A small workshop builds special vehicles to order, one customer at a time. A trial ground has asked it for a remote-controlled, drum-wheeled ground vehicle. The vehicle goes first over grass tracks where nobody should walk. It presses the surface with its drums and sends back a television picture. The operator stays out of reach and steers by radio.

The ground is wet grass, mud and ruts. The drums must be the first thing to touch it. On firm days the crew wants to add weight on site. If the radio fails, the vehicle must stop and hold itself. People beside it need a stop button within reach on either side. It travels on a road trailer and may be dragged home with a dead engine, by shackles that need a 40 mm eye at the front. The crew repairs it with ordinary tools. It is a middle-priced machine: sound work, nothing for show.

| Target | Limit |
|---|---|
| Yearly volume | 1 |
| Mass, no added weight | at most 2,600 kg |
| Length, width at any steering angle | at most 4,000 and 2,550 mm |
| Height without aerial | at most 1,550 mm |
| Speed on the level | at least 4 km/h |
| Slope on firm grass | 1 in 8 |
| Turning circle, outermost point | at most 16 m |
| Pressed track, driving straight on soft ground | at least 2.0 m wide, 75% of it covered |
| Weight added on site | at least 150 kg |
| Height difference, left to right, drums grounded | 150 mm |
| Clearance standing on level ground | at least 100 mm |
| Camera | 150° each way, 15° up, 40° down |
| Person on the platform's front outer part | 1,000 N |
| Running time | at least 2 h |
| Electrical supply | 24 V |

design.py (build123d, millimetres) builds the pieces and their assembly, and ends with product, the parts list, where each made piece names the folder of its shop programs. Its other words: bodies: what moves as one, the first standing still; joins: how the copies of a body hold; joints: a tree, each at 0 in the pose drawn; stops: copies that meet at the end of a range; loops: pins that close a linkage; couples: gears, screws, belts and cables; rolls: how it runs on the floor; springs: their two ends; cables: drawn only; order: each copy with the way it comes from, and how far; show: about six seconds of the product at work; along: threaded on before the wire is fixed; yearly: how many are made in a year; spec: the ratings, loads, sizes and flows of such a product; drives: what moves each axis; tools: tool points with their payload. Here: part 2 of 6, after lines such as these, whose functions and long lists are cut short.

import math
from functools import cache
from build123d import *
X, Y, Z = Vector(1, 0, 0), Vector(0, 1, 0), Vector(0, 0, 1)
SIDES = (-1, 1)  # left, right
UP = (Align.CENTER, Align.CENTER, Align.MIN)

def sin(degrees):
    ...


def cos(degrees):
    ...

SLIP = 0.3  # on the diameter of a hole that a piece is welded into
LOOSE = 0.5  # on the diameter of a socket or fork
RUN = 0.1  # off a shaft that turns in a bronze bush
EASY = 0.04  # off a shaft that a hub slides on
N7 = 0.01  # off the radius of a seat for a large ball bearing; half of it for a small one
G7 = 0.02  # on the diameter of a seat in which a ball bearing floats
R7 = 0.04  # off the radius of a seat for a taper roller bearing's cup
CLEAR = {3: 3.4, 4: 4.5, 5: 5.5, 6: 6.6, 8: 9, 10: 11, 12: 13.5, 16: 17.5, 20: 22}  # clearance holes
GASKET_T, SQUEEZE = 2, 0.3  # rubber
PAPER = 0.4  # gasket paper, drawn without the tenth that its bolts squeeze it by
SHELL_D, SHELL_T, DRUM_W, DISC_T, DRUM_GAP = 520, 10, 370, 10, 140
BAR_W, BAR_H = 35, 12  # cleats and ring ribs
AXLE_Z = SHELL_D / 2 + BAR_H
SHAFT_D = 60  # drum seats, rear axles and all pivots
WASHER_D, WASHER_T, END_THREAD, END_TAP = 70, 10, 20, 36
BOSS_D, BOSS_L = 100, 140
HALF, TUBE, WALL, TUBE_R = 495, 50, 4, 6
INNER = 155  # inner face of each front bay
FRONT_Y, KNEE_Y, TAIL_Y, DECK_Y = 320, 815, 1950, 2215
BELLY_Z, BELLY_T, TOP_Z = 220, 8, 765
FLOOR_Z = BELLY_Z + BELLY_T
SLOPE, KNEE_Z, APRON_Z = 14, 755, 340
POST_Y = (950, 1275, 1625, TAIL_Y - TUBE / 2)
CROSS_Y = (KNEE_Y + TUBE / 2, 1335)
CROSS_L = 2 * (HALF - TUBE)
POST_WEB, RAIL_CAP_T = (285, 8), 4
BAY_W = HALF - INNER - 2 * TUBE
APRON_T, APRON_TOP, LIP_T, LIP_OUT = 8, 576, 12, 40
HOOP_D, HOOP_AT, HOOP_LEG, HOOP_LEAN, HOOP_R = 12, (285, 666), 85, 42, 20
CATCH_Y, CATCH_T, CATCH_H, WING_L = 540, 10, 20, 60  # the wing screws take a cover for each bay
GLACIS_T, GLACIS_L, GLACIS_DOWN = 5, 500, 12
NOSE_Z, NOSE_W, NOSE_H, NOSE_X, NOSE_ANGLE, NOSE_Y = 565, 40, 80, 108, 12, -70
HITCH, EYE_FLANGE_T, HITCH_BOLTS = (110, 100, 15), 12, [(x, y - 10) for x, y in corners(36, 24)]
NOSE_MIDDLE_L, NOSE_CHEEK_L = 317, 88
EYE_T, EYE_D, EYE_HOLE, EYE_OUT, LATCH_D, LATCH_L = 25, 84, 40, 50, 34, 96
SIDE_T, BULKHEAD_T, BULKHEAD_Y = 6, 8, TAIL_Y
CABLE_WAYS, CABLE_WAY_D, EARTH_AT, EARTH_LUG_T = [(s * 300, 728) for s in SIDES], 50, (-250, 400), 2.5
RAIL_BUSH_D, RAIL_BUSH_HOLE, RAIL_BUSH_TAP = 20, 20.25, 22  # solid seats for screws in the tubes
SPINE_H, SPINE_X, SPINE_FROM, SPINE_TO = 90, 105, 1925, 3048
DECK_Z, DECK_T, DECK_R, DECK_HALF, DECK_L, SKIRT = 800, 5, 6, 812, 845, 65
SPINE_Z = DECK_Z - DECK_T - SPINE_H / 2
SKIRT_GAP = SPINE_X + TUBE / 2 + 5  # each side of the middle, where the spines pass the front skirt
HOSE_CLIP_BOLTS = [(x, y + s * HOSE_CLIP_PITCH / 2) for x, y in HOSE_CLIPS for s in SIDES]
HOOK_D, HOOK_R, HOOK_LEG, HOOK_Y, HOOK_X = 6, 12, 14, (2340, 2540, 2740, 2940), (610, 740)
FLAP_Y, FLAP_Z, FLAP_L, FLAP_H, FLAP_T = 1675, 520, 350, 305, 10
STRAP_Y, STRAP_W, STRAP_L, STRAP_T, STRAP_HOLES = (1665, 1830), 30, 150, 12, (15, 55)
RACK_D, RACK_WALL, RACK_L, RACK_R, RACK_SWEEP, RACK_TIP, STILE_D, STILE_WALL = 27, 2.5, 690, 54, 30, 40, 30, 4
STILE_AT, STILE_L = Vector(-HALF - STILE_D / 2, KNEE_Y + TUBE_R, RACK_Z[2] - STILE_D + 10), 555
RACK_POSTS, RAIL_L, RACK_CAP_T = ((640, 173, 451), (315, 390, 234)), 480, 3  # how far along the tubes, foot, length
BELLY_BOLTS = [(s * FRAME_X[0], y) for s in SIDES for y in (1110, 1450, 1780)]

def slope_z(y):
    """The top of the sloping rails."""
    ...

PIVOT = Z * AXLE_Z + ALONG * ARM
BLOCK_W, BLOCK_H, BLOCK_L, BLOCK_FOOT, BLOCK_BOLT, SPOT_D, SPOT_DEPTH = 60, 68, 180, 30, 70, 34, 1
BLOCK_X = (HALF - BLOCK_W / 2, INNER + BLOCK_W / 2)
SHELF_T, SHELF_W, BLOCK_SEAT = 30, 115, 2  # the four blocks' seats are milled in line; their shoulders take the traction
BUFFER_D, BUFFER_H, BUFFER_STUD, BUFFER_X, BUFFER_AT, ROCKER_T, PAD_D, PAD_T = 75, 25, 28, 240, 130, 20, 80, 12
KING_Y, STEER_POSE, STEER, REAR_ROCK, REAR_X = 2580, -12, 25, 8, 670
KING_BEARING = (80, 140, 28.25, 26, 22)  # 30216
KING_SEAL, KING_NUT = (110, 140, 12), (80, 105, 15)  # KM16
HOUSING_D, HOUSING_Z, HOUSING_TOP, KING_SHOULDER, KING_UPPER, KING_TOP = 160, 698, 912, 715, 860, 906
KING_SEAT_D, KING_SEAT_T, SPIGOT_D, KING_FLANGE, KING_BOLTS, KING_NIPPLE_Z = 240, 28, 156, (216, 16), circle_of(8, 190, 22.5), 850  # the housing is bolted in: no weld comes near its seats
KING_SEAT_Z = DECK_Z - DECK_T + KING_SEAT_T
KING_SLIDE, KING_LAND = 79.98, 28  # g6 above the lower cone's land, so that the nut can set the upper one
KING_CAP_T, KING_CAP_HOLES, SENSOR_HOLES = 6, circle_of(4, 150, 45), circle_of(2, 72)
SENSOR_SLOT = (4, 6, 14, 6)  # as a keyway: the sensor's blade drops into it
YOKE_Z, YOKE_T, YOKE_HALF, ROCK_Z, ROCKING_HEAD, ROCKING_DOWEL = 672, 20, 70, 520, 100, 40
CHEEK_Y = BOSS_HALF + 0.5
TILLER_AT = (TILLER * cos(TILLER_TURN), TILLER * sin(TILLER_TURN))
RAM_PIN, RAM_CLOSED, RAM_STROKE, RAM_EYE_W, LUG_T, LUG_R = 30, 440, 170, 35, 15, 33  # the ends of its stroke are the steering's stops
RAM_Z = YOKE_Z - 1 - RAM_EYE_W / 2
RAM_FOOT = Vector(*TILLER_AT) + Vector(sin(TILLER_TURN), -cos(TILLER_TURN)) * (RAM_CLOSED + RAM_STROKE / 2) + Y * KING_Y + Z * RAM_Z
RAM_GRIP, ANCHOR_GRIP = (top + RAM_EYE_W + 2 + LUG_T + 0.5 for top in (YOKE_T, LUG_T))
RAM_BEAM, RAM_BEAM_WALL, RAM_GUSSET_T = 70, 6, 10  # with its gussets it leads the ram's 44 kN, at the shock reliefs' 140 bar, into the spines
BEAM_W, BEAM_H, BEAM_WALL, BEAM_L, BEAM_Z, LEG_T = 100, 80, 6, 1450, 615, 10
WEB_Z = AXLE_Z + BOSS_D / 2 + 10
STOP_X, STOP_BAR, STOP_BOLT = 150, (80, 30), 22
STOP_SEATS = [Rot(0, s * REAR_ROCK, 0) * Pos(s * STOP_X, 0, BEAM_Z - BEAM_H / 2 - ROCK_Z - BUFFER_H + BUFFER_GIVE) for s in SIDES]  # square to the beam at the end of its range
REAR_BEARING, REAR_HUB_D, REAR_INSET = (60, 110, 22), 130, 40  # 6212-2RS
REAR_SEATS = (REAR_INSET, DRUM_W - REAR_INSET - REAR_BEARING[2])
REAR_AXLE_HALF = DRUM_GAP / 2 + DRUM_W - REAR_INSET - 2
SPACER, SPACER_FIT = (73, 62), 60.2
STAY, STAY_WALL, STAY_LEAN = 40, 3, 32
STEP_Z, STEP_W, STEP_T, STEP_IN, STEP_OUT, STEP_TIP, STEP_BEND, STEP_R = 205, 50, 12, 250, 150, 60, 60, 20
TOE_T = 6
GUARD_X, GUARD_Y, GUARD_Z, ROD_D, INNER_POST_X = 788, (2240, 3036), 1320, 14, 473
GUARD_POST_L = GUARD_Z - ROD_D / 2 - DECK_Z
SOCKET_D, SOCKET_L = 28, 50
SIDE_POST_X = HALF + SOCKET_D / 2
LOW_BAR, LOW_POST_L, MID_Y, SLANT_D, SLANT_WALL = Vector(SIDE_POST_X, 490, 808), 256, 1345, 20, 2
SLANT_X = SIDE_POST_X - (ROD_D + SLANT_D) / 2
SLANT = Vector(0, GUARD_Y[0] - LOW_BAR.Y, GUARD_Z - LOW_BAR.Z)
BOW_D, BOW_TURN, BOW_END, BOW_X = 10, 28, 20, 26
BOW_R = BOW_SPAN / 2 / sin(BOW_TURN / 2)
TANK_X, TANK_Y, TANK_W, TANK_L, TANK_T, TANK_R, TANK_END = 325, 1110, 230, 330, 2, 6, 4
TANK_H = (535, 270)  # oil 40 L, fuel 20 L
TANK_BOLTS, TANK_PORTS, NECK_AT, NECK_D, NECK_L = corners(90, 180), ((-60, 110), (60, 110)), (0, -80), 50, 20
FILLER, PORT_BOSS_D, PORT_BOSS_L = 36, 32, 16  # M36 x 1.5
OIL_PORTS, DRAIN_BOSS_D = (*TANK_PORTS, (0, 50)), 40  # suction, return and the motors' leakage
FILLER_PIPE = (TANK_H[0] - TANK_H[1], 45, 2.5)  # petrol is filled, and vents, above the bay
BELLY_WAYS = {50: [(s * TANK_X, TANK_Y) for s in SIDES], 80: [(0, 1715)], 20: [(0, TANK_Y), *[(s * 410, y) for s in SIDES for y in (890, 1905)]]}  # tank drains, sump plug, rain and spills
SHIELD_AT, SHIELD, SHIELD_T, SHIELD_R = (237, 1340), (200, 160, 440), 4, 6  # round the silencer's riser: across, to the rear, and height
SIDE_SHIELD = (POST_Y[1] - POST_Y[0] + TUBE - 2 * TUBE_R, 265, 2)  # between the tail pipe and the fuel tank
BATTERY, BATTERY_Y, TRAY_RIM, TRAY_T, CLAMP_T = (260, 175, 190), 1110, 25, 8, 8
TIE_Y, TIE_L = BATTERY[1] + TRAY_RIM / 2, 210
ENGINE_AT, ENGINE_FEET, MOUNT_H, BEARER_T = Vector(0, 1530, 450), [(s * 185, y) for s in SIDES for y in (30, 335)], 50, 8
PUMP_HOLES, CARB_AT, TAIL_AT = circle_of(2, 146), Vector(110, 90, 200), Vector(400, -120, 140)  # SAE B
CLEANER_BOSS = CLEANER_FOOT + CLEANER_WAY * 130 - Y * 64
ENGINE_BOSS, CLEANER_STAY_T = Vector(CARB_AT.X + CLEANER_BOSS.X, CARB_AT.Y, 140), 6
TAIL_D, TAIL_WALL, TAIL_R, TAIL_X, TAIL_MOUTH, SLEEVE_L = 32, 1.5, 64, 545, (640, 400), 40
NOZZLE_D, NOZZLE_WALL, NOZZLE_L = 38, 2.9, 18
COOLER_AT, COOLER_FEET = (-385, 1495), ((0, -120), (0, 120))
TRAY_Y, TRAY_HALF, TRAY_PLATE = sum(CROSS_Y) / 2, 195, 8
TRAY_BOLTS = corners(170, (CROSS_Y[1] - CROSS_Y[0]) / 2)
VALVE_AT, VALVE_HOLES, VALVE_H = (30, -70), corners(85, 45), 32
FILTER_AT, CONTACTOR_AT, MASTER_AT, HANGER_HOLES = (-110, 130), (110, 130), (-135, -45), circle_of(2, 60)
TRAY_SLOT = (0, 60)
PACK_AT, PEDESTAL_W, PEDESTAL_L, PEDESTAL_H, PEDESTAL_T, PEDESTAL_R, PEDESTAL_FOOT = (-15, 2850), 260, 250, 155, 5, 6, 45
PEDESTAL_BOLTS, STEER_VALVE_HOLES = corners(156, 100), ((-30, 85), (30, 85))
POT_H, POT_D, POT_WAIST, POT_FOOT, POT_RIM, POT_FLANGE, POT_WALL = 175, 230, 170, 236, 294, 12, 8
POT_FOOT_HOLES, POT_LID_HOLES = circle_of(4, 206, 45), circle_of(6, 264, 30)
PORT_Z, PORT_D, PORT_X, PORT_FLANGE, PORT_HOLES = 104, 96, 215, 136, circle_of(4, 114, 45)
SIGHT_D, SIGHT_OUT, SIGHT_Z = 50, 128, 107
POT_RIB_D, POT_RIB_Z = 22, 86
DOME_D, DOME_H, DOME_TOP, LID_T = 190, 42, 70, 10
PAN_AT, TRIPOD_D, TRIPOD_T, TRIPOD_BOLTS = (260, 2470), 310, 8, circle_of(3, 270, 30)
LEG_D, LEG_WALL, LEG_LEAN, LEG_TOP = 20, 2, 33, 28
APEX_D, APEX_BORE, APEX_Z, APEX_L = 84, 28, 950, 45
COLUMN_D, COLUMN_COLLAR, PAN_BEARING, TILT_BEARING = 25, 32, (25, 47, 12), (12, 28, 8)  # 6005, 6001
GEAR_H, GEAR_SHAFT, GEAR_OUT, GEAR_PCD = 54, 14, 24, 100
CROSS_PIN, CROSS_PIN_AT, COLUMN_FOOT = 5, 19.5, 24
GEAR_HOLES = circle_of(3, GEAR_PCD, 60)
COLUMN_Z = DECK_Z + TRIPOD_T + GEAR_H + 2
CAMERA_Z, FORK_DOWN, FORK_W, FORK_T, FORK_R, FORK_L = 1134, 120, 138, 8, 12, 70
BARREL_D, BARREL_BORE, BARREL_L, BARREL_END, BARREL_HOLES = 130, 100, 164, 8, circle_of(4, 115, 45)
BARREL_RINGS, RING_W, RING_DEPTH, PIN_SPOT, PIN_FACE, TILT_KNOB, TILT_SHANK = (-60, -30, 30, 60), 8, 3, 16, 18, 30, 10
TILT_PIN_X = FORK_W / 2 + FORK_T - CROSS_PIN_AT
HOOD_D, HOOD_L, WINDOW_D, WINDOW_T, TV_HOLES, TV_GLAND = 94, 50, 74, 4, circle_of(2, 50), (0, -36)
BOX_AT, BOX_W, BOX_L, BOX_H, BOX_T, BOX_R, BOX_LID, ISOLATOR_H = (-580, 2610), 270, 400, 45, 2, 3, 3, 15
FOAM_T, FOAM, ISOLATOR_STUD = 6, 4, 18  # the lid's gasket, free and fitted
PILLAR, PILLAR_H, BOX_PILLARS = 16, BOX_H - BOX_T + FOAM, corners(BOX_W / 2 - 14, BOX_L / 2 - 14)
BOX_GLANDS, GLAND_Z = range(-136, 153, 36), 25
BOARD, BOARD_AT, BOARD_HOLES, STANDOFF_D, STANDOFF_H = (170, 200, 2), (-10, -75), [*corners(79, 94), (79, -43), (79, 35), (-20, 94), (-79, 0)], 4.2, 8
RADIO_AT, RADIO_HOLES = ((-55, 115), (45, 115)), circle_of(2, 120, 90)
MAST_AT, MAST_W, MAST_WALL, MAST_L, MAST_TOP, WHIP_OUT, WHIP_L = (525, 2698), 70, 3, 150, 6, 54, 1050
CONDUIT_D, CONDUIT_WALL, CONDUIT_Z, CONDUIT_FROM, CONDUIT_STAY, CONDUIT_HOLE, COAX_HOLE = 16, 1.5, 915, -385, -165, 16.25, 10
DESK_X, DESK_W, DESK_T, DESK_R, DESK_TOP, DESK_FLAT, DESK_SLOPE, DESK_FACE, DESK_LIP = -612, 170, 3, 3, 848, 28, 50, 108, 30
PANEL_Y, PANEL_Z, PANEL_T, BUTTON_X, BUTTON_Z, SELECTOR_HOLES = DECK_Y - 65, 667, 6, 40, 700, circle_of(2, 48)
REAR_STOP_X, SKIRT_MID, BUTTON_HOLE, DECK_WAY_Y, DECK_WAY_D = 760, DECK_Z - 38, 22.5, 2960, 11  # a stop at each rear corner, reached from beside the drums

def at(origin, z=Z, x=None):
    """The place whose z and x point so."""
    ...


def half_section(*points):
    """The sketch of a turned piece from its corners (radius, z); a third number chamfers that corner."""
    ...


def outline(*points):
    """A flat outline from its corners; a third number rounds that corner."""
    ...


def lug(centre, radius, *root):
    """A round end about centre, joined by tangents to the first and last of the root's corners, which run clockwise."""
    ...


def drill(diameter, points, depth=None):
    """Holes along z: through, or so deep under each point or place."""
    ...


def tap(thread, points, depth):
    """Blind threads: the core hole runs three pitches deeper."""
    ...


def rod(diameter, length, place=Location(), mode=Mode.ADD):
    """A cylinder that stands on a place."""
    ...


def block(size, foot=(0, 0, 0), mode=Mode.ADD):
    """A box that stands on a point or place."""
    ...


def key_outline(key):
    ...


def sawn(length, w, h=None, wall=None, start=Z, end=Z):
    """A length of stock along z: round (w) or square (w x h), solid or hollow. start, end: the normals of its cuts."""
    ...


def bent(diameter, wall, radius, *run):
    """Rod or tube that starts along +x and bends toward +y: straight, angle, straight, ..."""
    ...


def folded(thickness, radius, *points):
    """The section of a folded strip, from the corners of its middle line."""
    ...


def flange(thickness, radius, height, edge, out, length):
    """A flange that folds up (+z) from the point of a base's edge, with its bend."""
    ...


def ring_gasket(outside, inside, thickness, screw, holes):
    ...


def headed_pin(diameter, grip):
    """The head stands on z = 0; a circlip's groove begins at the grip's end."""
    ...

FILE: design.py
# ---------------------------------------------------------------- chassis

def frame_tube(length, **cuts):
    return sawn(length, TUBE, TUBE, WALL, **cuts)


def make_top_rail():
    return frame_tube(DECK_Y - KNEE_Y)


def make_bottom_rail():
    with BuildPart() as rail:
        add(frame_tube(TAIL_Y - KNEE_Y - TUBE))
        drill(RAIL_BUSH_HOLE, [at((0, 0, y - KNEE_Y - TUBE), Y) for _, y in BELLY_BOLTS[:3]])
    return rail.part


def make_rail_bush():
    """Its tapped end lies on z = 0."""
    with BuildPart() as bush:
        add(sawn(TUBE, RAIL_BUSH_D))
        tap(10, [at((0, 0, 0), -Z)], RAIL_BUSH_TAP)
    return bush.part


def make_sloping_rail():
    plumb = (0, sin(SLOPE), cos(SLOPE))
    return frame_tube((KNEE_Y - FRONT_Y) / cos(SLOPE), start=plumb, end=plumb)


def make_rail_cap():
    with BuildPart() as cap:
        with BuildSketch():
            RectangleRounded(TUBE - 2, TUBE, TUBE_R - 1)
        extrude(amount=RAIL_CAP_T)
    return cap.part


def make_front_post():
    return frame_tube(slope_z(FRONT_Y + TUBE / 2) - TUBE / cos(SLOPE) - APRON_Z, end=(0, -sin(SLOPE), cos(SLOPE)))


def make_corner_post():
    return frame_tube(TOP_Z - TUBE - FLOOR_Z)


def make_post():
    return frame_tube(TOP_Z - 2 * TUBE - FLOOR_Z)


def make_top_cross_member():
    with BuildPart() as member:
        add(frame_tube(CROSS_L))
        drill(RAIL_BUSH_HOLE, [at((0, 0, CROSS_L / 2 + x), Y) for x, _ in TRAY_BOLTS[:2]])
    return member.part


def make_bottom_cross_member():
    return frame_tube(CROSS_L)


def make_strut_bridge():
    return frame_tube(BAY_W)


def shelf(width, side=1):
    """About the middle of its pivot block; it widens toward that side."""
    with BuildPart() as plate:
        block((width, KNEE_Y - FRONT_Y - TUBE, SHELF_T), (side * (width - BLOCK_W) / 2, (KNEE_Y + FRONT_Y + TUBE) / 2 - PIVOT.Y, 0))
        block((2 * width, BLOCK_L + RUN, BLOCK_SEAT), mode=Mode.SUBTRACT)
        drill(16, [(0, s * BLOCK_BOLT) for s in SIDES])
    return plate.part


def make_outer_shelf():
    return shelf(BLOCK_W)


def inner_shelf(side):
    with BuildPart() as plate:
        add(shelf(SHELF_W, side))
        drill(12, [(side * (BUFFER_X - BLOCK_X[1]), s * BUFFER_AT) for s in SIDES])
    return plate.part


def make_inner_shelf():
    return inner_shelf(1)


def make_left_inner_shelf():
    return inner_shelf(-1)


def make_post_web():
    """It ties the corner post, which the outer shelf pushes on, to the post behind it."""
    with BuildPart() as web:
        block((POST_Y[0] - CROSS_Y[0] - TUBE, *POST_WEB))
    return web.part


def make_apron():
    with BuildPart() as apron:
        block((HALF - INNER, APRON_TOP - APRON_Z, APRON_T))
    return apron.part


def make_apron_lip():
    half = (HALF - INNER) / 2
    with BuildPart() as lip:
        extrude(outline((-half, 0), (-half, -12), (60 - half, -LIP_OUT, 30), (half - 60, -LIP_OUT, 30), (half, -12), (half, 0)), amount=LIP_T)
    return lip.part


HOOP_RUN = (HOOP_LEG - HOOP_R, 90, BAY_W - HOOP_D - 2 * HOOP_R, 90, HOOP_LEG - HOOP_R)


def make_hoop():
    return bent(HOOP_D, None, HOOP_R, *HOOP_RUN)


def make_catch_lug():
    with BuildPart() as catch:
        extrude(lug((0, 0), 12, (18, -CATCH_H), (-18, -CATCH_H)), amount=CATCH_T / 2, both=True, dir=Z)
        Hole(5)  # M10
    return catch.part


def make_glacis_plate():
    with BuildPart() as plate:
        block((2 * INNER, GLACIS_L, GLACIS_T), (0, -GLACIS_L / 2, 0))
    return plate.part


def make_nose_cross_member():
    return sawn(2 * INNER, TUBE, NOSE_H, WALL)


def make_nose_beam():
    square = (sin(NOSE_ANGLE), 0, cos(NOSE_ANGLE))
    return sawn((FRONT_Y - NOSE_Y) / cos(NOSE_ANGLE), NOSE_W, NOSE_H, WALL, square, square)


def make_nose_middle_beam():
    """It runs forward until it meets both nose beams."""
    return sawn(NOSE_MIDDLE_L, NOSE_W, NOSE_H, WALL)


def make_nose_cheek():
    with BuildPart() as cheek:
        block((NOSE_CHEEK_L, NOSE_H - 4, SIDE_T))
    return cheek.part


def hitch_flange(thickness, hole):
    with BuildPart() as plate:
        with BuildSketch():
            RectangleRounded(*HITCH[:2], 10)
        extrude(amount=thickness)
        drill(hole, HITCH_BOLTS)
    return plate.part


def make_hitch_plate():
    return hitch_flange(HITCH[2], 12)


def make_eye_flange():
    return hitch_flange(EYE_FLANGE_T, CLEAR[12])


def make_towing_eye():
    with BuildPart() as eye:
        extrude(lug((EYE_OUT, -12), EYE_D / 2, (0, -40), (0, 30)), amount=EYE_T, dir=Z)
        drill(EYE_HOLE, [(EYE_OUT, -12)])
    return eye.part


def make_hitch_bar():
    return sawn(LATCH_L, LATCH_D)


def make_side_plate():
    """x is the vehicle's y, y its z."""
    # the rear edge is cut away for the steered drums
    front = POST_Y[2] - TUBE / 2
    with BuildPart() as plate:
        extrude(outline((front, FLOOR_Z), (TAIL_Y, FLOOR_Z), (TAIL_Y, 330, 100), (2110, 590, 200), (DECK_Y, 660), (DECK_Y, TOP_Z - TUBE_R), (front, TOP_Z - TUBE_R)), amount=SIDE_T)
        drill(CLEAR[8], [(y, FLAP_Z + z) for y in STRAP_Y for z in STRAP_HOLES])
    return plate.part


def make_bulkhead():
    with BuildPart() as wall:
        with BuildSketch():
            with Locations((0, FLOOR_Z)):
                Rectangle(CROSS_L, TOP_Z - FLOOR_Z, align=(Align.CENTER, Align.MIN))
            with Locations(*[(s * SPINE_X, SPINE_Z) for s in SIDES]):
                Rectangle(TUBE + SLIP, SPINE_H, mode=Mode.SUBTRACT)
            with Locations((0, 430)), GridLocations(50, 0, 7, 1):  # the engine's cooling air
                SlotOverall(240, 24, rotation=90, mode=Mode.SUBTRACT)
        extrude(amount=BULKHEAD_T)
        drill(CABLE_WAY_D, CABLE_WAYS)
        drill(8, [EARTH_AT])
    return wall.part


def make_spine():
    return sawn(SPINE_TO - SPINE_FROM, TUBE, SPINE_H, WALL)


def make_deck_bearer():
    return sawn(HALF - TUBE - SPINE_X - TUBE / 2, TUBE, SPINE_H, WALL)


def make_spine_tie():
    return sawn(2 * SPINE_X - TUBE, TUBE, SPINE_H, WALL)


def make_ram_beam():
    return sawn(2 * HALF, RAM_BEAM, RAM_BEAM, RAM_BEAM_WALL)


def make_ram_gusset():
    """x is the vehicle's y, y its z: it stands on the ram beam, against a spine."""
    front, foot, top = BULKHEAD_Y + 8, RAM_Z + RAM_BEAM / 2, SPINE_Z + 30
    with BuildPart() as gusset:
        extrude(outline((front, foot), (front + RAM_BEAM, foot), (front + 150, SPINE_Z - 10), (front + 150, top, 10), (front, top, 10)), amount=RAM_GUSSET_T)
    return gusset.part


def make_ram_lug():
    root = BULKHEAD_Y + RAM_BEAM - RAM_FOOT.Y
    with BuildPart() as plate:
        extrude(lug((0, 0), LUG_R, (70, root), (-100, root)), amount=LUG_T, dir=Z)
        Hole(RAM_PIN / 2)
    return plate.part


def shifted(points, by):
    return [(by[0] + x, by[1] + y) for x, y in points]


DECK_HOLES = {8: shifted(PEDESTAL_BOLTS, PACK_AT) + shifted(TRIPOD_BOLTS, PAN_AT), 6: shifted(BOX_PILLARS, BOX_AT)}


def make_deck():
    """Drawn as it is folded, upside down: x is the vehicle's -x."""
    bend, mid = DECK_R + DECK_T, DECK_Y + DECK_L / 2
    wide, long = DECK_HALF - bend, DECK_L / 2 - bend
    with BuildPart() as deck:
        block((2 * wide, 2 * long, DECK_T), (0, mid, 0))
        flange(DECK_T, DECK_R, SKIRT, (0, mid + long, 0), Y, 2 * wide)
        for s in SIDES:
            flange(DECK_T, DECK_R, SKIRT, (s * wide, mid, 0), s * X, 2 * long)
            flange(DECK_T, DECK_R, SKIRT, (s * (wide + SKIRT_GAP) / 2, mid - long, 0), -Y, wide - SKIRT_GAP)
        drill(KING_SEAT_D + SLIP, [(0, KING_Y)])
        for screw, points in DECK_HOLES.items():
            drill(CLEAR[screw], [(-x, y) for x, y in points])
        drill(6, [(-x, y) for x, y in HOSE_CLIP_BOLTS])
        drill(DECK_WAY_D, [(s * REAR_STOP_X, DECK_WAY_Y) for s in SIDES])
        drill(BUTTON_HOLE, [at((s * REAR_STOP_X, DECK_Y + DECK_L, DECK_Z - SKIRT_MID), Y) for s in SIDES], DECK_T)
    return deck.part


def make_deck_corner():
    """It fills the notch between two skirts."""
    return sawn(SKIRT, DECK_R + DECK_T, DECK_R + DECK_T)


def make_lashing_hook():
    """Square wire, which lies flat on the skirt."""
    with BuildPart() as hook:
        with BuildSketch():
            with Locations((0, HOOK_R)):
                SlotCenterToCenter(2 * HOOK_LEG, 2 * HOOK_R + HOOK_D)
                SlotCenterToCenter(2 * HOOK_LEG, 2 * HOOK_R - HOOK_D, mode=Mode.SUBTRACT)
            split(bisect_by=Plane.YZ)
        extrude(amount=HOOK_D / 2, both=True)
    return hook.part


def make_belly_plate():
    with BuildPart() as belly:
        block((2 * HALF, TAIL_Y - KNEE_Y, BELLY_T), (0, (TAIL_Y + KNEE_Y) / 2, 0))
        drill(CLEAR[10], BELLY_BOLTS + shifted(ENGINE_FEET, tuple(ENGINE_AT)))
        drill(8, [p for s in SIDES for p in shifted(TANK_BOLTS, (s * TANK_X, TANK_Y))] + shifted(COOLER_FEET, COOLER_AT))
        for diameter, points in BELLY_WAYS.items():
            drill(diameter, points)
    return belly.part


FLAP_HOLES = [(FLAP_Y - y, z) for y in STRAP_Y for z in STRAP_HOLES]


def make_side_flap():
    with BuildPart() as flap:
        with BuildSketch():
            RectangleRounded(FLAP_L, FLAP_H, 12, align=(Align.CENTER, Align.MIN))
        extrude(amount=FLAP_T)
        drill(CLEAR[8], FLAP_HOLES)
    return flap.part


def make_flap_strap():
    with BuildPart() as strap:
        with BuildSketch():
            with Locations((0, STRAP_L / 2)):
                SlotOverall(STRAP_L, STRAP_W, rotation=90)
        extrude(amount=STRAP_T)
        drill(CLEAR[8], [(0, z) for z in STRAP_HOLES])
    return strap.part


RACK_RUN = (RACK_L, 90 - RACK_SWEEP, RACK_TIP)


def make_rack_tube():
    """Its root is notched over the stile."""
    with BuildPart() as tube:
        add(bent(RACK_D, RACK_WALL, RACK_R, *RACK_RUN))
        drill(STILE_D, [(0, 0, RACK_D / 2)], RACK_D)
    return tube.part


def make_rack_stile():
    return sawn(STILE_L, STILE_D, wall=STILE_WALL)


def make_rack_cap():
    with BuildPart() as cap:
        rod(RACK_D - 2, RACK_CAP_T)
        Hole(2)  # vent
    return cap.part


def make_rack_post():
    return sawn(RACK_POSTS[0][2], RACK_D, wall=RACK_WALL)


def make_rack_tie():
    return sawn(RACK_POSTS[1][2], RACK_D, wall=RACK_WALL)


def make_side_rail():
    return sawn(RAIL_L, RACK_D, wall=RACK_WALL)


# ---------------------------------------------------------------- guard

def make_guard_socket():
    with BuildPart() as socket:
        revolve(half_section(((ROD_D + LOOSE) / 2, 0), (SOCKET_D / 2, 0), (SOCKET_D / 2, SOCKET_L, 1), ((ROD_D + LOOSE) / 2, SOCKET_L, 1)))
        drill(6, [at((SOCKET_D / 2, 0, SOCKET_L - 15), X)], SOCKET_D / 2)
    return socket.part


def make_guard_post():
    return sawn(GUARD_POST_L, ROD_D)


def make_guard_low_post():
    return sawn(LOW_POST_L, ROD_D)


def make_guard_long_rod():
    return sawn(2 * GUARD_X + ROD_D, ROD_D)


def make_guard_side_rod():
    return sawn(GUARD_Y[1] - GUARD_Y[0] - ROD_D, ROD_D)


def make_guard_slant_rail():
    """Each end is notched over its rod."""
    with BuildPart() as rail:
        add(sawn(SLANT.length, SLANT_D, wall=SLANT_WALL))
        drill(ROD_D, [at((SLANT_D / 2, 0, z), X) for z in (0, SLANT.length)], SLANT_D)
    return rail.part


MID_HALF = SLANT_X - SLANT_D / 2


def make_guard_middle_bar():
    return sawn(2 * MID_HALF, ROD_D)


def make_guard_low_bar():
    return sawn(2 * SIDE_POST_X + 2 * ROD_D, ROD_D)


BOW_RUN = (BOW_END, BOW_TURN, BOW_END)


def make_guard_bow():
    return bent(BOW_D, None, BOW_R, *BOW_RUN)


# ---------------------------------------------------------------- steering and rear frame

def make_kingpin_seat():
    """It lies on both spines, in the deck's hole."""
    with BuildPart() as seat:
        rod(KING_SEAT_D, KING_SEAT_T)
        Hole((SPIGOT_D + SLIP) / 2)
        tap(12, [(x, y, KING_SEAT_T) for x, y in KING_BOLTS], 17)
    return seat.part


def make_kingpin_housing():
    cup, lower, r, spigot = KING_BEARING[1] / 2 - R7, KING_SHOULDER + KING_BEARING[2], HOUSING_D / 2, SPIGOT_D / 2
    rim, top = KING_FLANGE[0] / 2, KING_SEAT_Z + KING_FLANGE[1]
    with BuildPart() as housing:
        revolve(half_section((cup, HOUSING_Z, 1), (spigot, HOUSING_Z, 1), (spigot, KING_SEAT_Z), (rim, KING_SEAT_Z), (rim, top, 1), (r, top), (r, HOUSING_TOP, 0.5),
                             (cup, HOUSING_TOP, 0.5), (cup, KING_UPPER), (cup - 7, KING_UPPER), (cup - 7, lower), (cup, lower)))
        drill(CLEAR[12], [(x, y, top) for x, y in KING_BOLTS], KING_FLANGE[1])
        tap(5, [(x, y, HOUSING_TOP) for x, y in KING_CAP_HOLES], 12)
        drill(6, [at((0, -r, KING_NIPPLE_Z), -Y)], r)  # M6, for a grease nipple between the bearings
    return housing.part


KING_NUT_Z = KING_UPPER + KING_BEARING[2]


def make_kingpin():
    r, collar, top = KING_BEARING[0] / 2 + N7, KING_SEAL[0] / 2, YOKE_Z + YOKE_T
    slide, land = KING_SLIDE / 2, KING_SHOULDER + KING_LAND
    with BuildPart() as pin:
        revolve(half_section((0, YOKE_Z), (r, YOKE_Z, 3), (r, top), (collar, top), (collar, KING_SHOULDER, 2), (r, KING_SHOULDER), (r, land), (slide, land + 2), (slide, KING_TOP, 1.5), (0, KING_TOP)))
        extrude(Pos(0, 0, KING_TOP) * key_outline(SENSOR_SLOT), amount=-SENSOR_SLOT[3], mode=Mode.SUBTRACT)
    return pin.part


def make_cap_gasket():
    return ring_gasket(HOUSING_D + 2, KING_BEARING[1] - 2, PAPER, 5, KING_CAP_HOLES)


def make_kingpin_cap():
    with BuildPart() as cap:
        rod(HOUSING_D + 8, KING_CAP_T)
        Hole(8)
        drill(CLEAR[5], KING_CAP_HOLES)
        drill(5, SENSOR_HOLES)
    return cap.part


def make_yoke_plate():
    deep = CHEEK_Y + YOKE_T
    with BuildPart() as plate:
        extrude(lug(TILLER_AT, LUG_R, (YOKE_HALF, -deep - 10), (-YOKE_HALF, -deep - 10), (-YOKE_HALF, deep + 10), (YOKE_HALF, deep + 10), (YOKE_HALF, -45)), amount=YOKE_T, dir=Z)
        Hole((KING_BEARING[0] + SLIP) / 2)
        drill(RAM_PIN, [TILLER_AT])
    return plate.part


STOP_BOLTS = [(round(p.X, 1), round(p.Z, 1)) for p in ((seat * Pos(w * STOP_BOLT, 0, -STOP_BAR[1] / 2)).position for seat in STOP_SEATS for w in SIDES)]


def make_yoke_cheek():
    wing, top = STOP_X + STOP_BAR[0] / 2 + 6, YOKE_Z - ROCK_Z
    with BuildPart() as cheek:
        extrude(outline((-YOKE_HALF, top), (-wing, 10, 20), (-wing, -35, 10), (-40, -58, 40), (40, -58, 40), (wing, -35, 10), (wing, 10, 20), (YOKE_HALF, top)), amount=YOKE_T)
        Hole(SHAFT_D / 2)
        drill(CLEAR[12], STOP_BOLTS)
        drill(8, [(0, ROCKING_DOWEL)])
    return cheek.part


def make_tiller_lug():
    face = -CHEEK_Y - YOKE_T
    with BuildPart() as plate:
        extrude(lug(TILLER_AT, LUG_R, (20, face - 22), (20, face), (105, face)), amount=LUG_T, dir=Z)
        drill(RAM_PIN, [TILLER_AT])
    return plate.part


def make_stop_bar():
    with BuildPart() as bar:
        block((STOP_BAR[0], 2 * CHEEK_Y, STOP_BAR[1]))
        Hole(6)  # M12
        tap(12, [at((w * STOP_BOLT, s * CHEEK_Y, STOP_BAR[1] / 2), s * Y) for s in SIDES for w in SIDES], 19)
    return bar.part


ROCKING_GRIP = 2 * (CHEEK_Y + YOKE_T) + LOOSE


def make_rocking_pin():
    """The end washer seats on its tip, so the cheeks aren't drawn in; a dowel under its head keeps it from turning."""
    r, grip = (SHAFT_D - RUN) / 2, ROCKING_GRIP
    with BuildPart() as pin:
        revolve(half_section((0, -grip), (r, -grip, 1), (r, 0), (ROCKING_HEAD / 2, 0), (ROCKING_HEAD / 2, WASHER_T, 1), (0, WASHER_T)))
        tap(END_THREAD, [at(-Z * grip, -Z)], END_TAP)
        drill(8 + LOOSE, [(0, ROCKING_DOWEL, WASHER_T)], WASHER_T)
    return pin.part


def make_ram_pin():
    return headed_pin(RAM_PIN, RAM_GRIP)


def make_anchor_pin():
    return headed_pin(RAM_PIN, ANCHOR_GRIP)


def make_rear_beam():
    return sawn(BEAM_L, BEAM_W, BEAM_H, BEAM_WALL)


def make_beam_cap():
    with BuildPart() as cap:
        with BuildSketch():
            RectangleRounded(BEAM_W - BEAM_WALL, BEAM_H - BEAM_WALL, 5)
        extrude(amount=DECK_T)
    return cap.part


def make_beam_gusset():
    top = BEAM_Z + BEAM_H / 2 - 10 - ROCK_Z
    with BuildPart() as gusset:
        extrude(lug((0, 0), BOSS_D / 2 + 14, (-85, top), (85, top)), amount=LEG_T, dir=Z)
        Hole((BOSS_D + SLIP) / 2)
    return gusset.part


def make_leg_plate():
    """About the rear axle; x points outward."""
    top, clear, half = BEAM_Z + BEAM_H / 2 - AXLE_Z, SHELL_D / 2 + BAR_H + 8, DRUM_GAP / 2 - 12
    with BuildPart() as leg:
        extrude(outline((-40, -35, 15), (40, -35, 15), (half, clear), (half, top, 10), (-120, top, 10), (-half, clear, 60)), amount=LEG_T)
    return leg.part


def make_leg_web():
    with BuildPart() as web:
        block((BEAM_W, BEAM_Z - BEAM_H / 2 - WEB_Z, LEG_T))
    return web.part


def make_axle_boss():
    end = [(BOSS_D / 2, DRUM_GAP / 2, 2), (SHAFT_D / 2, DRUM_GAP / 2, 1)]
    with BuildPart() as boss:
        revolve(half_section(*[(r, -z, *edge) for r, z, *edge in end[::-1]], *end))
    return boss.part


def make_rear_axle():
    with BuildPart() as axle:
        revolve(half_section((0, -REAR_AXLE_HALF), ((SHAFT_D - EASY) / 2, -REAR_AXLE_HALF, 1), ((SHAFT_D - EASY) / 2, REAR_AXLE_HALF, 1), (0, REAR_AXLE_HALF)))
        tap(END_THREAD, [at(Z * s * REAR_AXLE_HALF, Z * s) for s in SIDES], END_TAP)
    return axle.part


def spacer(length, bore):
    with BuildPart() as tube:
        revolve(half_section((bore / 2, 0, 1), (SPACER[0] / 2, 0), (SPACER[0] / 2, length), (bore / 2, length, 1)))
    return tube.part


def make_bearing_spacer():
    return spacer(REAR_SEATS[1] - REAR_SEATS[0] - REAR_BEARING[2], SPACER[1])


def make_boss_spacer():
    return spacer(REAR_INSET, SPACER_FIT)


def make_step_stay():
    return sawn((BEAM_Z - STEP_Z) / cos(STAY_LEAN), STAY, STAY, STAY_WALL, (0, -sin(STAY_LEAN), cos(STAY_LEAN)), (0, cos(STAY_LEAN), sin(STAY_LEAN)))


def make_step_bar():
    """x points outward from the stay, y up from the tread."""
    tip = (STEP_OUT + STEP_TIP * cos(STEP_BEND), STEP_TIP * sin(STEP_BEND) - STEP_T / 2)
    with BuildPart() as bar:
        extrude(folded(STEP_T, STEP_R, (-STEP_IN, -STEP_T / 2), (STEP_OUT, -STEP_T / 2), tip), amount=STEP_W / 2, both=True)
    return bar.part


def make_toe_plate():
    with BuildPart() as plate:
        extrude(outline((STAY / 2 + 4, 0), (75, 0), (100, 40, 10), (55, 110, 10), (STAY / 2 + 4, 110, 6)), amount=TOE_T)
    return plate.part


# ---------------------------------------------------------------- engine bay

def tank_half(height):
    x, y = (TANK_W - TANK_T) / 2, (TANK_L - TANK_T) / 2
    with BuildPart() as half:
        extrude(folded(TANK_T, TANK_R, (x, 0), (x, y), (-x, y), (-x, 0)), amount=height, dir=Z)
    return half.part


def make_oil_tank_half():
    return tank_half(TANK_H[0])


def make_fuel_tank_half():
    return tank_half(TANK_H[1])


def make_tank_floor():
    with BuildPart() as floor:
        with BuildSketch():
            RectangleRounded(TANK_W + 8, 2 * TANK_BOLTS[2][1] + 30, 10)
        extrude(amount=TANK_END)
        drill(CLEAR[8], TANK_BOLTS)
        Hole(9)  # drain
    return floor.part


def make_drain_boss():
    """It lies in the belly plate's hole, and takes a flush plug."""
    with BuildPart() as boss:
        rod(DRAIN_BOSS_D, BELLY_T)
        Hole(8)  # M16 x 1.5
    return boss.part


def tank_top(ports):
    with BuildPart() as top:
        with BuildSketch():
            RectangleRounded(TANK_W + 8, TANK_L + 8, TANK_R + TANK_T + 4)
        extrude(amount=TANK_END)
        drill(FILLER + 2, [NECK_AT])
        drill(18, ports)
    return top.part


def make_tank_top():
    return tank_top(TANK_PORTS)


def make_oil_tank_top():
    return tank_top(OIL_PORTS)


def make_filler_pipe():
    return sawn(*FILLER_PIPE[:2], wall=FILLER_PIPE[2])


def make_port_boss():
    with BuildPart() as boss:
        add(sawn(PORT_BOSS_L, PORT_BOSS_D))
        Hole(8)  # M16 x 1.5
    return boss.part


def make_heat_shield():
    """About its corner: one leaf hides the fuel tank, the other the fuel hoses."""
    with BuildPart() as shield:
        extrude(folded(SHIELD_T, SHIELD_R, (SHIELD[0], 0), (0, 0), (0, SHIELD[1])), amount=SHIELD[2], dir=Z)
    return shield.part


def make_side_shield():
    with BuildPart() as shield:
        block(SIDE_SHIELD)
    return shield.part


def make_cleaner_stay():
    """x is the vehicle's y, y its z, from the boss on the engine."""
    boss, t = CARB_AT + CLEANER_BOSS - ENGINE_BOSS, CLEANER_STAY_T
    with BuildPart() as stay:
        extrude(folded(t, 1.5 * t, (20, t / 2), (boss.Y - t / 2, t / 2), (boss.Y - t / 2, boss.Z + 20)), amount=20, both=True)
        drill(CLEAR[10], [at(Y * t, Y), at((boss.Y, boss.Z, 0), X)], t)
    return stay.part


def make_filler_neck():
    with BuildPart() as neck:
        revolve(half_section((FILLER / 2, 0), (NECK_D / 2, 0), (NECK_D / 2, NECK_L, 1), (FILLER / 2, NECK_L)))
    return neck.part


def make_battery_tray():
    inside = (BATTERY[0] + LOOSE, 2 * BATTERY[1] + LOOSE)
    with BuildPart() as tray:
        with BuildSketch():
            RectangleRounded(inside[0] + 2 * TRAY_RIM, inside[1] + 2 * TRAY_RIM, 10)
            RectangleRounded(*inside, 3, mode=Mode.SUBTRACT)
        extrude(amount=TRAY_T)
        drill(8, [(0, s * TIE_Y) for s in SIDES])
    return tray.part


def make_battery_clamp():
    with BuildPart() as bar:
        with BuildSketch():
            SlotCenterToCenter(2 * TIE_Y, 30, rotation=90)
        extrude(amount=CLAMP_T)
        drill(CLEAR[8], [(0, s * TIE_Y) for s in SIDES])
    return bar.part


TAIL_FROM = ENGINE_AT + TAIL_AT
TAIL_PATH = (TAIL_X - TAIL_R - TAIL_FROM.X, 90, TAIL_FROM.Y - TAIL_MOUTH[1] - 2 * TAIL_R, -90, TAIL_MOUTH[0] - TAIL_X - TAIL_R)


def make_tail_pipe():
    return bent(TAIL_D, TAIL_WALL, TAIL_R, *TAIL_PATH)


def make_pipe_nozzle():
    return sawn(NOZZLE_L, NOZZLE_D, wall=NOZZLE_WALL)


def make_pipe_stay():
    """A fork in which the pipe can grow and shake"""
    root = HALF - TAIL_X
    with BuildPart() as stay:
        with BuildSketch():
            add(outline((root, -35), (22, -30, 5), (22, 30, 5), (root, 35)))
            with Locations((20, 0)):
                SlotCenterToCenter(40, TAIL_D + LOOSE, mode=Mode.SUBTRACT)
        extrude(amount=SIDE_T)
    return stay.part


def make_valve_shelf():
    with BuildPart() as plate:
        with BuildSketch():
            RectangleRounded(2 * TRAY_HALF, CROSS_Y[1] - CROSS_Y[0] + TUBE - 2 * TUBE_R, 10)
            with Locations(TRAY_SLOT):
                SlotOverall(260, 50, mode=Mode.SUBTRACT)  # hoses and cables
        extrude(amount=TRAY_PLATE)
        drill(CLEAR[10], TRAY_BOLTS)
        drill(CLEAR[6], [p for centre in (FILTER_AT, CONTACTOR_AT, MASTER_AT) for p in shifted(HANGER_HOLES, centre)])
        drill(26, [MASTER_AT])
        drill(8, shifted(VALVE_HOLES, VALVE_AT))
    return plate.part


# ---------------------------------------------------------------- steering power pack

def make_pedestal():
    """A hat section; y is up."""
    x, top, foot = (PEDESTAL_W - PEDESTAL_T) / 2, PEDESTAL_H - PEDESTAL_T / 2, PEDESTAL_T / 2
    wide = PEDESTAL_W / 2 + PEDESTAL_FOOT
    with BuildPart() as hat:
        extrude(folded(PEDESTAL_T, PEDESTAL_R, (-wide, foot), (-x, foot), (-x, top), (x, top), (x, foot), (wide, foot)), amount=PEDESTAL_L / 2, both=True)
        drill(CLEAR[8], [at((px, PEDESTAL_T, pz), Y) for px, pz in PEDESTAL_BOLTS], PEDESTAL_T)
        drill(CLEAR[8], [at((px, PEDESTAL_H, pz), Y) for px, pz in POT_FOOT_HOLES], PEDESTAL_T)
        drill(CLEAR[8], [at((-PEDESTAL_W / 2, py, pz), -X) for pz, py in STEER_VALVE_HOLES], PEDESTAL_T)
    return hat.part

def pot_outside():
    r, rim = POT_D / 2, POT_H - POT_FLANGE
    with BuildPart() as body:
        revolve(Plane.XZ * outline((0, 0), (POT_FOOT / 2, 0), (POT_FOOT / 2, POT_FLANGE), (POT_WAIST / 2, POT_FLANGE + 3, 5), (POT_WAIST / 2, 30, 8), (r, 48, 8), (r, rim - 3, 3), (POT_RIM / 2, rim),
                                   (POT_RIM / 2, POT_H), (0, POT_H)))
        port = outline((0, 0), (PORT_D / 2, 0), (PORT_D / 2, PORT_X - POT_FLANGE - 2, 3), (PORT_FLANGE / 2, PORT_X - POT_FLANGE), (PORT_FLANGE / 2, PORT_X), (0, PORT_X))
        revolve(at((0, 0, PORT_Z), X) * (Plane.XZ * port), Axis((0, 0, PORT_Z), X))
        with Locations(at((0, 30 - SIGHT_OUT, SIGHT_Z), -Y)):
            Cone(SIGHT_D / 2 + 3, SIGHT_D / 2, 30, align=UP)
        fillet(body.edges().filter_by(GeomType.BSPLINE), 3)
        rod(POT_RIB_D, rim + 4 - POT_RIB_Z, Pos(-r - 3, 0, POT_RIB_Z))
        with Locations((-r - 3, 0, POT_RIB_Z)):
            Sphere(POT_RIB_D / 2)
    return body.part


def pot_inside():
    waist, r = POT_WAIST / 2 - POT_WALL, POT_D / 2 - POT_WALL
    with BuildPart() as room:
        revolve(Plane.XZ * outline((0, POT_FLANGE - 2), (waist, POT_FLANGE, 5), (waist, 35, 12), (r, 53, 5), (r, POT_H), (0, POT_H)))
        rod(PORT_D - 2 * POT_WALL, PORT_X, at((0, 0, PORT_Z), X))
    return room.part


def make_oil_pot():
    with BuildPart() as pot:
        add(pot_outside())
        add(pot_inside(), mode=Mode.SUBTRACT)
        drill(8, [(x, y, POT_H) for x, y in POT_LID_HOLES], 20)
        drill(8, [at((x, y, 0), -Z) for x, y in POT_FOOT_HOLES], 20)
        drill(8, [at((PORT_X, y, PORT_Z + z), X) for y, z in PORT_HOLES], 20)
        drill(20, [at((0, -SIGHT_OUT, SIGHT_Z), -Y)], 40)  # M20 x 1.5
    return pot.part


def lid_inside():
    with BuildPart() as room:
        revolve(half_section((0, 0), (DOME_D / 2 - 2, 0), (DOME_TOP / 2 - 4, DOME_H - 11), (0, DOME_H - 11)))
    return room.part


def lid_outside():
    r, top = DOME_D / 2, DOME_TOP / 2
    with BuildPart() as lid:
        extrude(Plane.YZ * outline((-5.5, 0), (5.5, 0), (3.5, DOME_H), (-3.5, DOME_H)), amount=POT_RIM / 2, both=True)
        with Locations(Rot(0, 0, 60), Rot(0, 0, 120)):
            add(lid.part)
        revolve(half_section((0, 0), (r + 22, 0), (r + 22, LID_T - 1), (top - 1, DOME_H - 1), (0, DOME_H - 1)), mode=Mode.INTERSECT)  # six ribs
        revolve(half_section((0, 0), (POT_RIM / 2, 0), (POT_RIM / 2 - 1, LID_T), (r, LID_T), (top, DOME_H), (0, DOME_H)))
    return lid.part


def make_pot_lid():
    with BuildPart() as lid:
        add(lid_outside())
        add(lid_inside(), mode=Mode.SUBTRACT)
        drill(CLEAR[8], POT_LID_HOLES)
        Hole(FILLER / 2)
    return lid.part


def make_pot_gasket():
    return ring_gasket(POT_RIM, POT_D - 2 * POT_WALL, GASKET_T, 8, POT_LID_HOLES)


def make_pump_gasket():
    return ring_gasket(PORT_FLANGE, PORT_D - 2 * POT_WALL, GASKET_T, 8, PORT_HOLES)


# ---------------------------------------------------------------- camera

def make_tripod_base():
    with BuildPart() as base:
        rod(TRIPOD_D, TRIPOD_T)
        drill(CLEAR[8], TRIPOD_BOLTS)
        drill(6, GEAR_HOLES)
    return base.part


LEG_RISE = APEX_Z - DECK_Z - TRIPOD_T


def make_tripod_leg():
    level = (sin(LEG_LEAN), 0, cos(LEG_LEAN))
    return sawn(LEG_RISE / cos(LEG_LEAN), LEG_D, None, LEG_WALL, level, level)


def make_tripod_head():
    seat, floor = (PAN_BEARING[1] - N7) / 2, APEX_L - PAN_BEARING[2]
    with BuildPart() as head:
        revolve(half_section((APEX_BORE / 2, 0), (APEX_D / 2, 0), (APEX_D / 2, 12), (seat + 7, floor - 5), (seat + 7, APEX_L, 1), (seat, APEX_L, 0.5), (seat, floor), (seat - 3, floor), (seat - 3, 20), (APEX_BORE / 2, 20)))
    return head.part


FORK_Z = CAMERA_Z - FORK_DOWN - FORK_T


def make_pan_column():
    r, foot, collar, shoulder = COLUMN_D / 2, COLUMN_FOOT / 2, COLUMN_COLLAR / 2, APEX_Z + APEX_L
    with BuildPart() as column:
        revolve(half_section((0, COLUMN_Z), (foot, COLUMN_Z, 1), (foot, shoulder - 16), (r, shoulder - 14), (r, shoulder), (collar, shoulder), (collar, FORK_Z), (10, FORK_Z), (10, FORK_Z + FORK_T, 2), (0, FORK_Z + FORK_T)))
        drill(GEAR_SHAFT, [at((0, 0, COLUMN_Z), -Z)], GEAR_OUT + 2)
        drill(CROSS_PIN, [at((0, 0, DECK_Z + TRIPOD_T + GEAR_H + CROSS_PIN_AT), X)])
    return column.part


def make_camera_fork():
    """The floor and the right cheek; y is up from the tilt axis."""
    x, base = (FORK_W + FORK_T) / 2, -FORK_DOWN - FORK_T / 2
    with BuildPart() as fork:
        extrude(folded(FORK_T, FORK_R, (-FORK_W / 2, base), (x, base), (x, 0)), amount=FORK_L / 2, both=True)
        rod(FORK_L, FORK_T, at((FORK_W / 2, 0, 0), X))
        drill(TILT_BEARING[1] + G7, [at((x + FORK_T / 2, 0, 0), X)], FORK_T)  # the bearing floats: the motor's shaft locates the barrel
        drill(20 + SLIP, [at((0, -FORK_DOWN, 0), Y)], FORK_T)
    return fork.part


def make_fork_cheek():
    """The left cheek, which carries the gear motor; y is up."""
    foot = -FORK_DOWN - FORK_T
    with BuildPart() as cheek:
        extrude(lug((0, 0), GEAR_PCD / 2 + 10, (FORK_L / 2, foot), (-FORK_L / 2, foot)), amount=FORK_T, dir=Z)
        Hole(GEAR_SHAFT / 2 + 2)
        drill(6, GEAR_HOLES)
    return cheek.part


def make_camera_barrel():
    """z looks ahead, x is the tilt axis, y is up."""
    r, half = BARREL_D / 2, BARREL_L / 2
    rings = [p for z in BARREL_RINGS for p in ((r, z - RING_W / 2), (r - RING_DEPTH, z - RING_W / 2), (r - RING_DEPTH, z + RING_W / 2), (r, z + RING_W / 2))]
    with BuildPart() as barrel:
        revolve(half_section((BARREL_BORE / 2, -half, 0.5), (r, -half, 1), *rings, (r, half, 1), (BARREL_BORE / 2, half, 0.5)))
        drill(GEAR_SHAFT, [at((-r, 0, 0), -X)], r)
        drill(TILT_SHANK, [at((r, 0, 0), X)], r)
        drill(PIN_SPOT, [at((-TILT_PIN_X, s * r, 0), s * Y) for s in SIDES], r - PIN_FACE)  # spot faces for the cross pin
        drill(CROSS_PIN, [at(-X * TILT_PIN_X, Y)])
        tap(5, [at((x, y, s * half), s * Z) for x, y in BARREL_HOLES for s in SIDES], 11)
    return barrel.part


def make_barrel_gasket():
    return ring_gasket(BARREL_D - 2, BARREL_BORE + LOOSE, PAPER, 5, BARREL_HOLES)


def make_lens_hood():
    r, hood, glass, lip = BARREL_D / 2, HOOD_D / 2, WINDOW_D / 2 + 0.1, BARREL_END + HOOD_L
    with BuildPart() as part:
        revolve(half_section((glass - 5, -3), (BARREL_BORE / 2 - 0.05, -3, 0.5), (BARREL_BORE / 2 - 0.05, 0), (r, 0), (r, BARREL_END, 1), (hood, BARREL_END), (hood, lip, 2), (glass + 3, lip, 1),
                             (glass + 3, lip - 10), (glass, lip - 10), (glass, lip - 20), (glass - 5, lip - 20)))
        drill(CLEAR[5], BARREL_HOLES)
    return part.part


def make_camera_back():
    with BuildPart() as back:
        revolve(half_section((0, -3), (BARREL_BORE / 2 - 0.05, -3, 0.5), (BARREL_BORE / 2 - 0.05, 0), (BARREL_D / 2, 0), (BARREL_D / 2, BARREL_END, 1), (0, BARREL_END)))
        drill(CLEAR[5], BARREL_HOLES + TV_HOLES)
        drill(16, [TV_GLAND])  # M16 x 1.5
    return back.part


def make_tilt_pin():
    r, shank = TILT_BEARING[0] / 2 + 0.003, TILT_SHANK / 2 + 0.02
    shoulder, tip = (x - FORK_W / 2 - FORK_T for x in (BARREL_D / 2, BARREL_BORE / 2 + 2))
    with BuildPart() as pin:
        revolve(half_section((0, tip), (shank, tip, 1), (shank, shoulder), (r, shoulder, 0.5), (r, 0), (8, 0), (8, 2), (TILT_KNOB / 2, 2), (TILT_KNOB / 2, 16, 3), (0, 16)))
    return pin.part


# ---------------------------------------------------------------- radio and controls

def make_control_box():
    bend = BOX_R + BOX_T
    wide, long = BOX_W / 2 - bend, BOX_L / 2 - bend
    with BuildPart() as pan:
        block((2 * wide, 2 * long, BOX_T))
        for s in SIDES:
            flange(BOX_T, BOX_R, BOX_H, (s * wide, 0, 0), s * X, 2 * long)
            flange(BOX_T, BOX_R, BOX_H, (0, s * long, 0), s * Y, 2 * wide)
        drill(CLEAR[6], BOX_PILLARS)
        drill(STANDOFF_D, shifted(BOARD_HOLES, BOARD_AT))
        drill(CLEAR[4], [p for centre in RADIO_AT for p in shifted(RADIO_HOLES, centre)])
        drill(16.2, [at((BOX_W / 2, y, GLAND_Z), X) for y in BOX_GLANDS], BOX_T)
    return pan.part


def make_box_corner():
    """It fills the notch between two folded sides."""
    return sawn(BOX_H, BOX_R + BOX_T, BOX_R + BOX_T)


def make_box_pillar():
    with BuildPart() as pillar:
        add(sawn(PILLAR_H, PILLAR, PILLAR))
        tap(6, [at((0, 0, 0), -Z), at(Z * PILLAR_H)], 19)
    return pillar.part


def make_box_gasket():
    with BuildPart() as gasket:
        with BuildSketch():
            RectangleRounded(BOX_W + 6, BOX_L + 6, 5)
            Rectangle(BOX_W - 11, BOX_L - 11, mode=Mode.SUBTRACT)
        extrude(amount=FOAM_T)
    return gasket.part


def make_box_lid():
    with BuildPart() as lid:
        with BuildSketch():
            RectangleRounded(BOX_W + 6, BOX_L + 6, 5)
        extrude(amount=BOX_LID)
        drill(CLEAR[6], BOX_PILLARS)
    return lid.part


def make_relay_board():
    with BuildPart() as board:
        block(BOARD)
        drill(3.2, BOARD_HOLES)
    return board.part


def make_aerial_post():
    with BuildPart() as post:
        add(sawn(MAST_L, MAST_W, MAST_W, MAST_WALL))
        drill(CONDUIT_HOLE, [at((-MAST_W / 2, 0, CONDUIT_Z - DECK_Z), -X)], 6)
        drill(COAX_HOLE, [at((MAST_W / 2, 0, CONDUIT_Z - DECK_Z), X)], 6)
    return post.part


def make_aerial_plate():
    with BuildPart() as plate:
        with BuildSketch():
            with Locations((18, 0)):
                RectangleRounded(MAST_W + 44, MAST_W + 8, 8)
        extrude(amount=MAST_TOP)
        drill(16 + LOOSE, [(WHIP_OUT, 0)])
    return plate.part


CONDUIT_L = MAST_AT[0] - MAST_W / 2 + 6 - CONDUIT_FROM


def make_conduit():
    return sawn(CONDUIT_L, CONDUIT_D, wall=CONDUIT_WALL)


def make_conduit_stay():
    with BuildPart() as stay:
        extrude(lug((0, CONDUIT_Z - DECK_Z), 18, (22, 0), (-22, 0)), amount=SIDE_T, dir=Z)
        drill(CONDUIT_HOLE, [(0, CONDUIT_Z - DECK_Z)])
    return stay.part


DESK_KNEE = (DECK_Y - DESK_FLAT, DESK_TOP)
DESK_NOSE = (DESK_KNEE[0] - DESK_FACE * cos(DESK_SLOPE), DESK_TOP - DESK_FACE * sin(DESK_SLOPE))
DESK_CHIN = DESK_NOSE[1] - DESK_LIP
SELECTOR = at((DESK_X, (DESK_KNEE[0] + DESK_NOSE[0]) / 2, (DESK_TOP + DESK_NOSE[1]) / 2), (0, -sin(DESK_SLOPE), cos(DESK_SLOPE))) * Pos(0, 0, DESK_T / 2)
DESK_HOOD = at((DESK_X, 0, 0), X, Y)


def make_desk_hood():
    """x is the vehicle's y, y its z."""
    face = DESK_HOOD.inverse() * SELECTOR
    with BuildPart() as hood:
        extrude(folded(DESK_T, DESK_R, (DECK_Y, DESK_TOP), DESK_KNEE, DESK_NOSE, (DESK_NOSE[0], DESK_CHIN)), amount=DESK_W / 2, both=True)
        drill(32, [face], DESK_T)
        drill(3, [face * Pos(x, y) for x, y in SELECTOR_HOLES], DESK_T)
    return hood.part


def make_desk_cheek():
    rim = DESK_T / 2 + 3
    with BuildPart() as cheek:
        extrude(outline((DECK_Y, DESK_TOP + rim), (DESK_KNEE[0] - 2, DESK_TOP + rim, 8), (DESK_NOSE[0] - rim, DESK_NOSE[1] + 2, 8), (DESK_NOSE[0] - rim, DESK_CHIN), (PANEL_Y - rim, DESK_CHIN - 25),
                        (PANEL_Y - rim, PANEL_Z), (DECK_Y - 20, PANEL_Z), (DECK_Y, DECK_Z - SKIRT), (DECK_Y, DECK_Z), (DECK_Y + 60, DECK_Z)), amount=DESK_T)
    return cheek.part
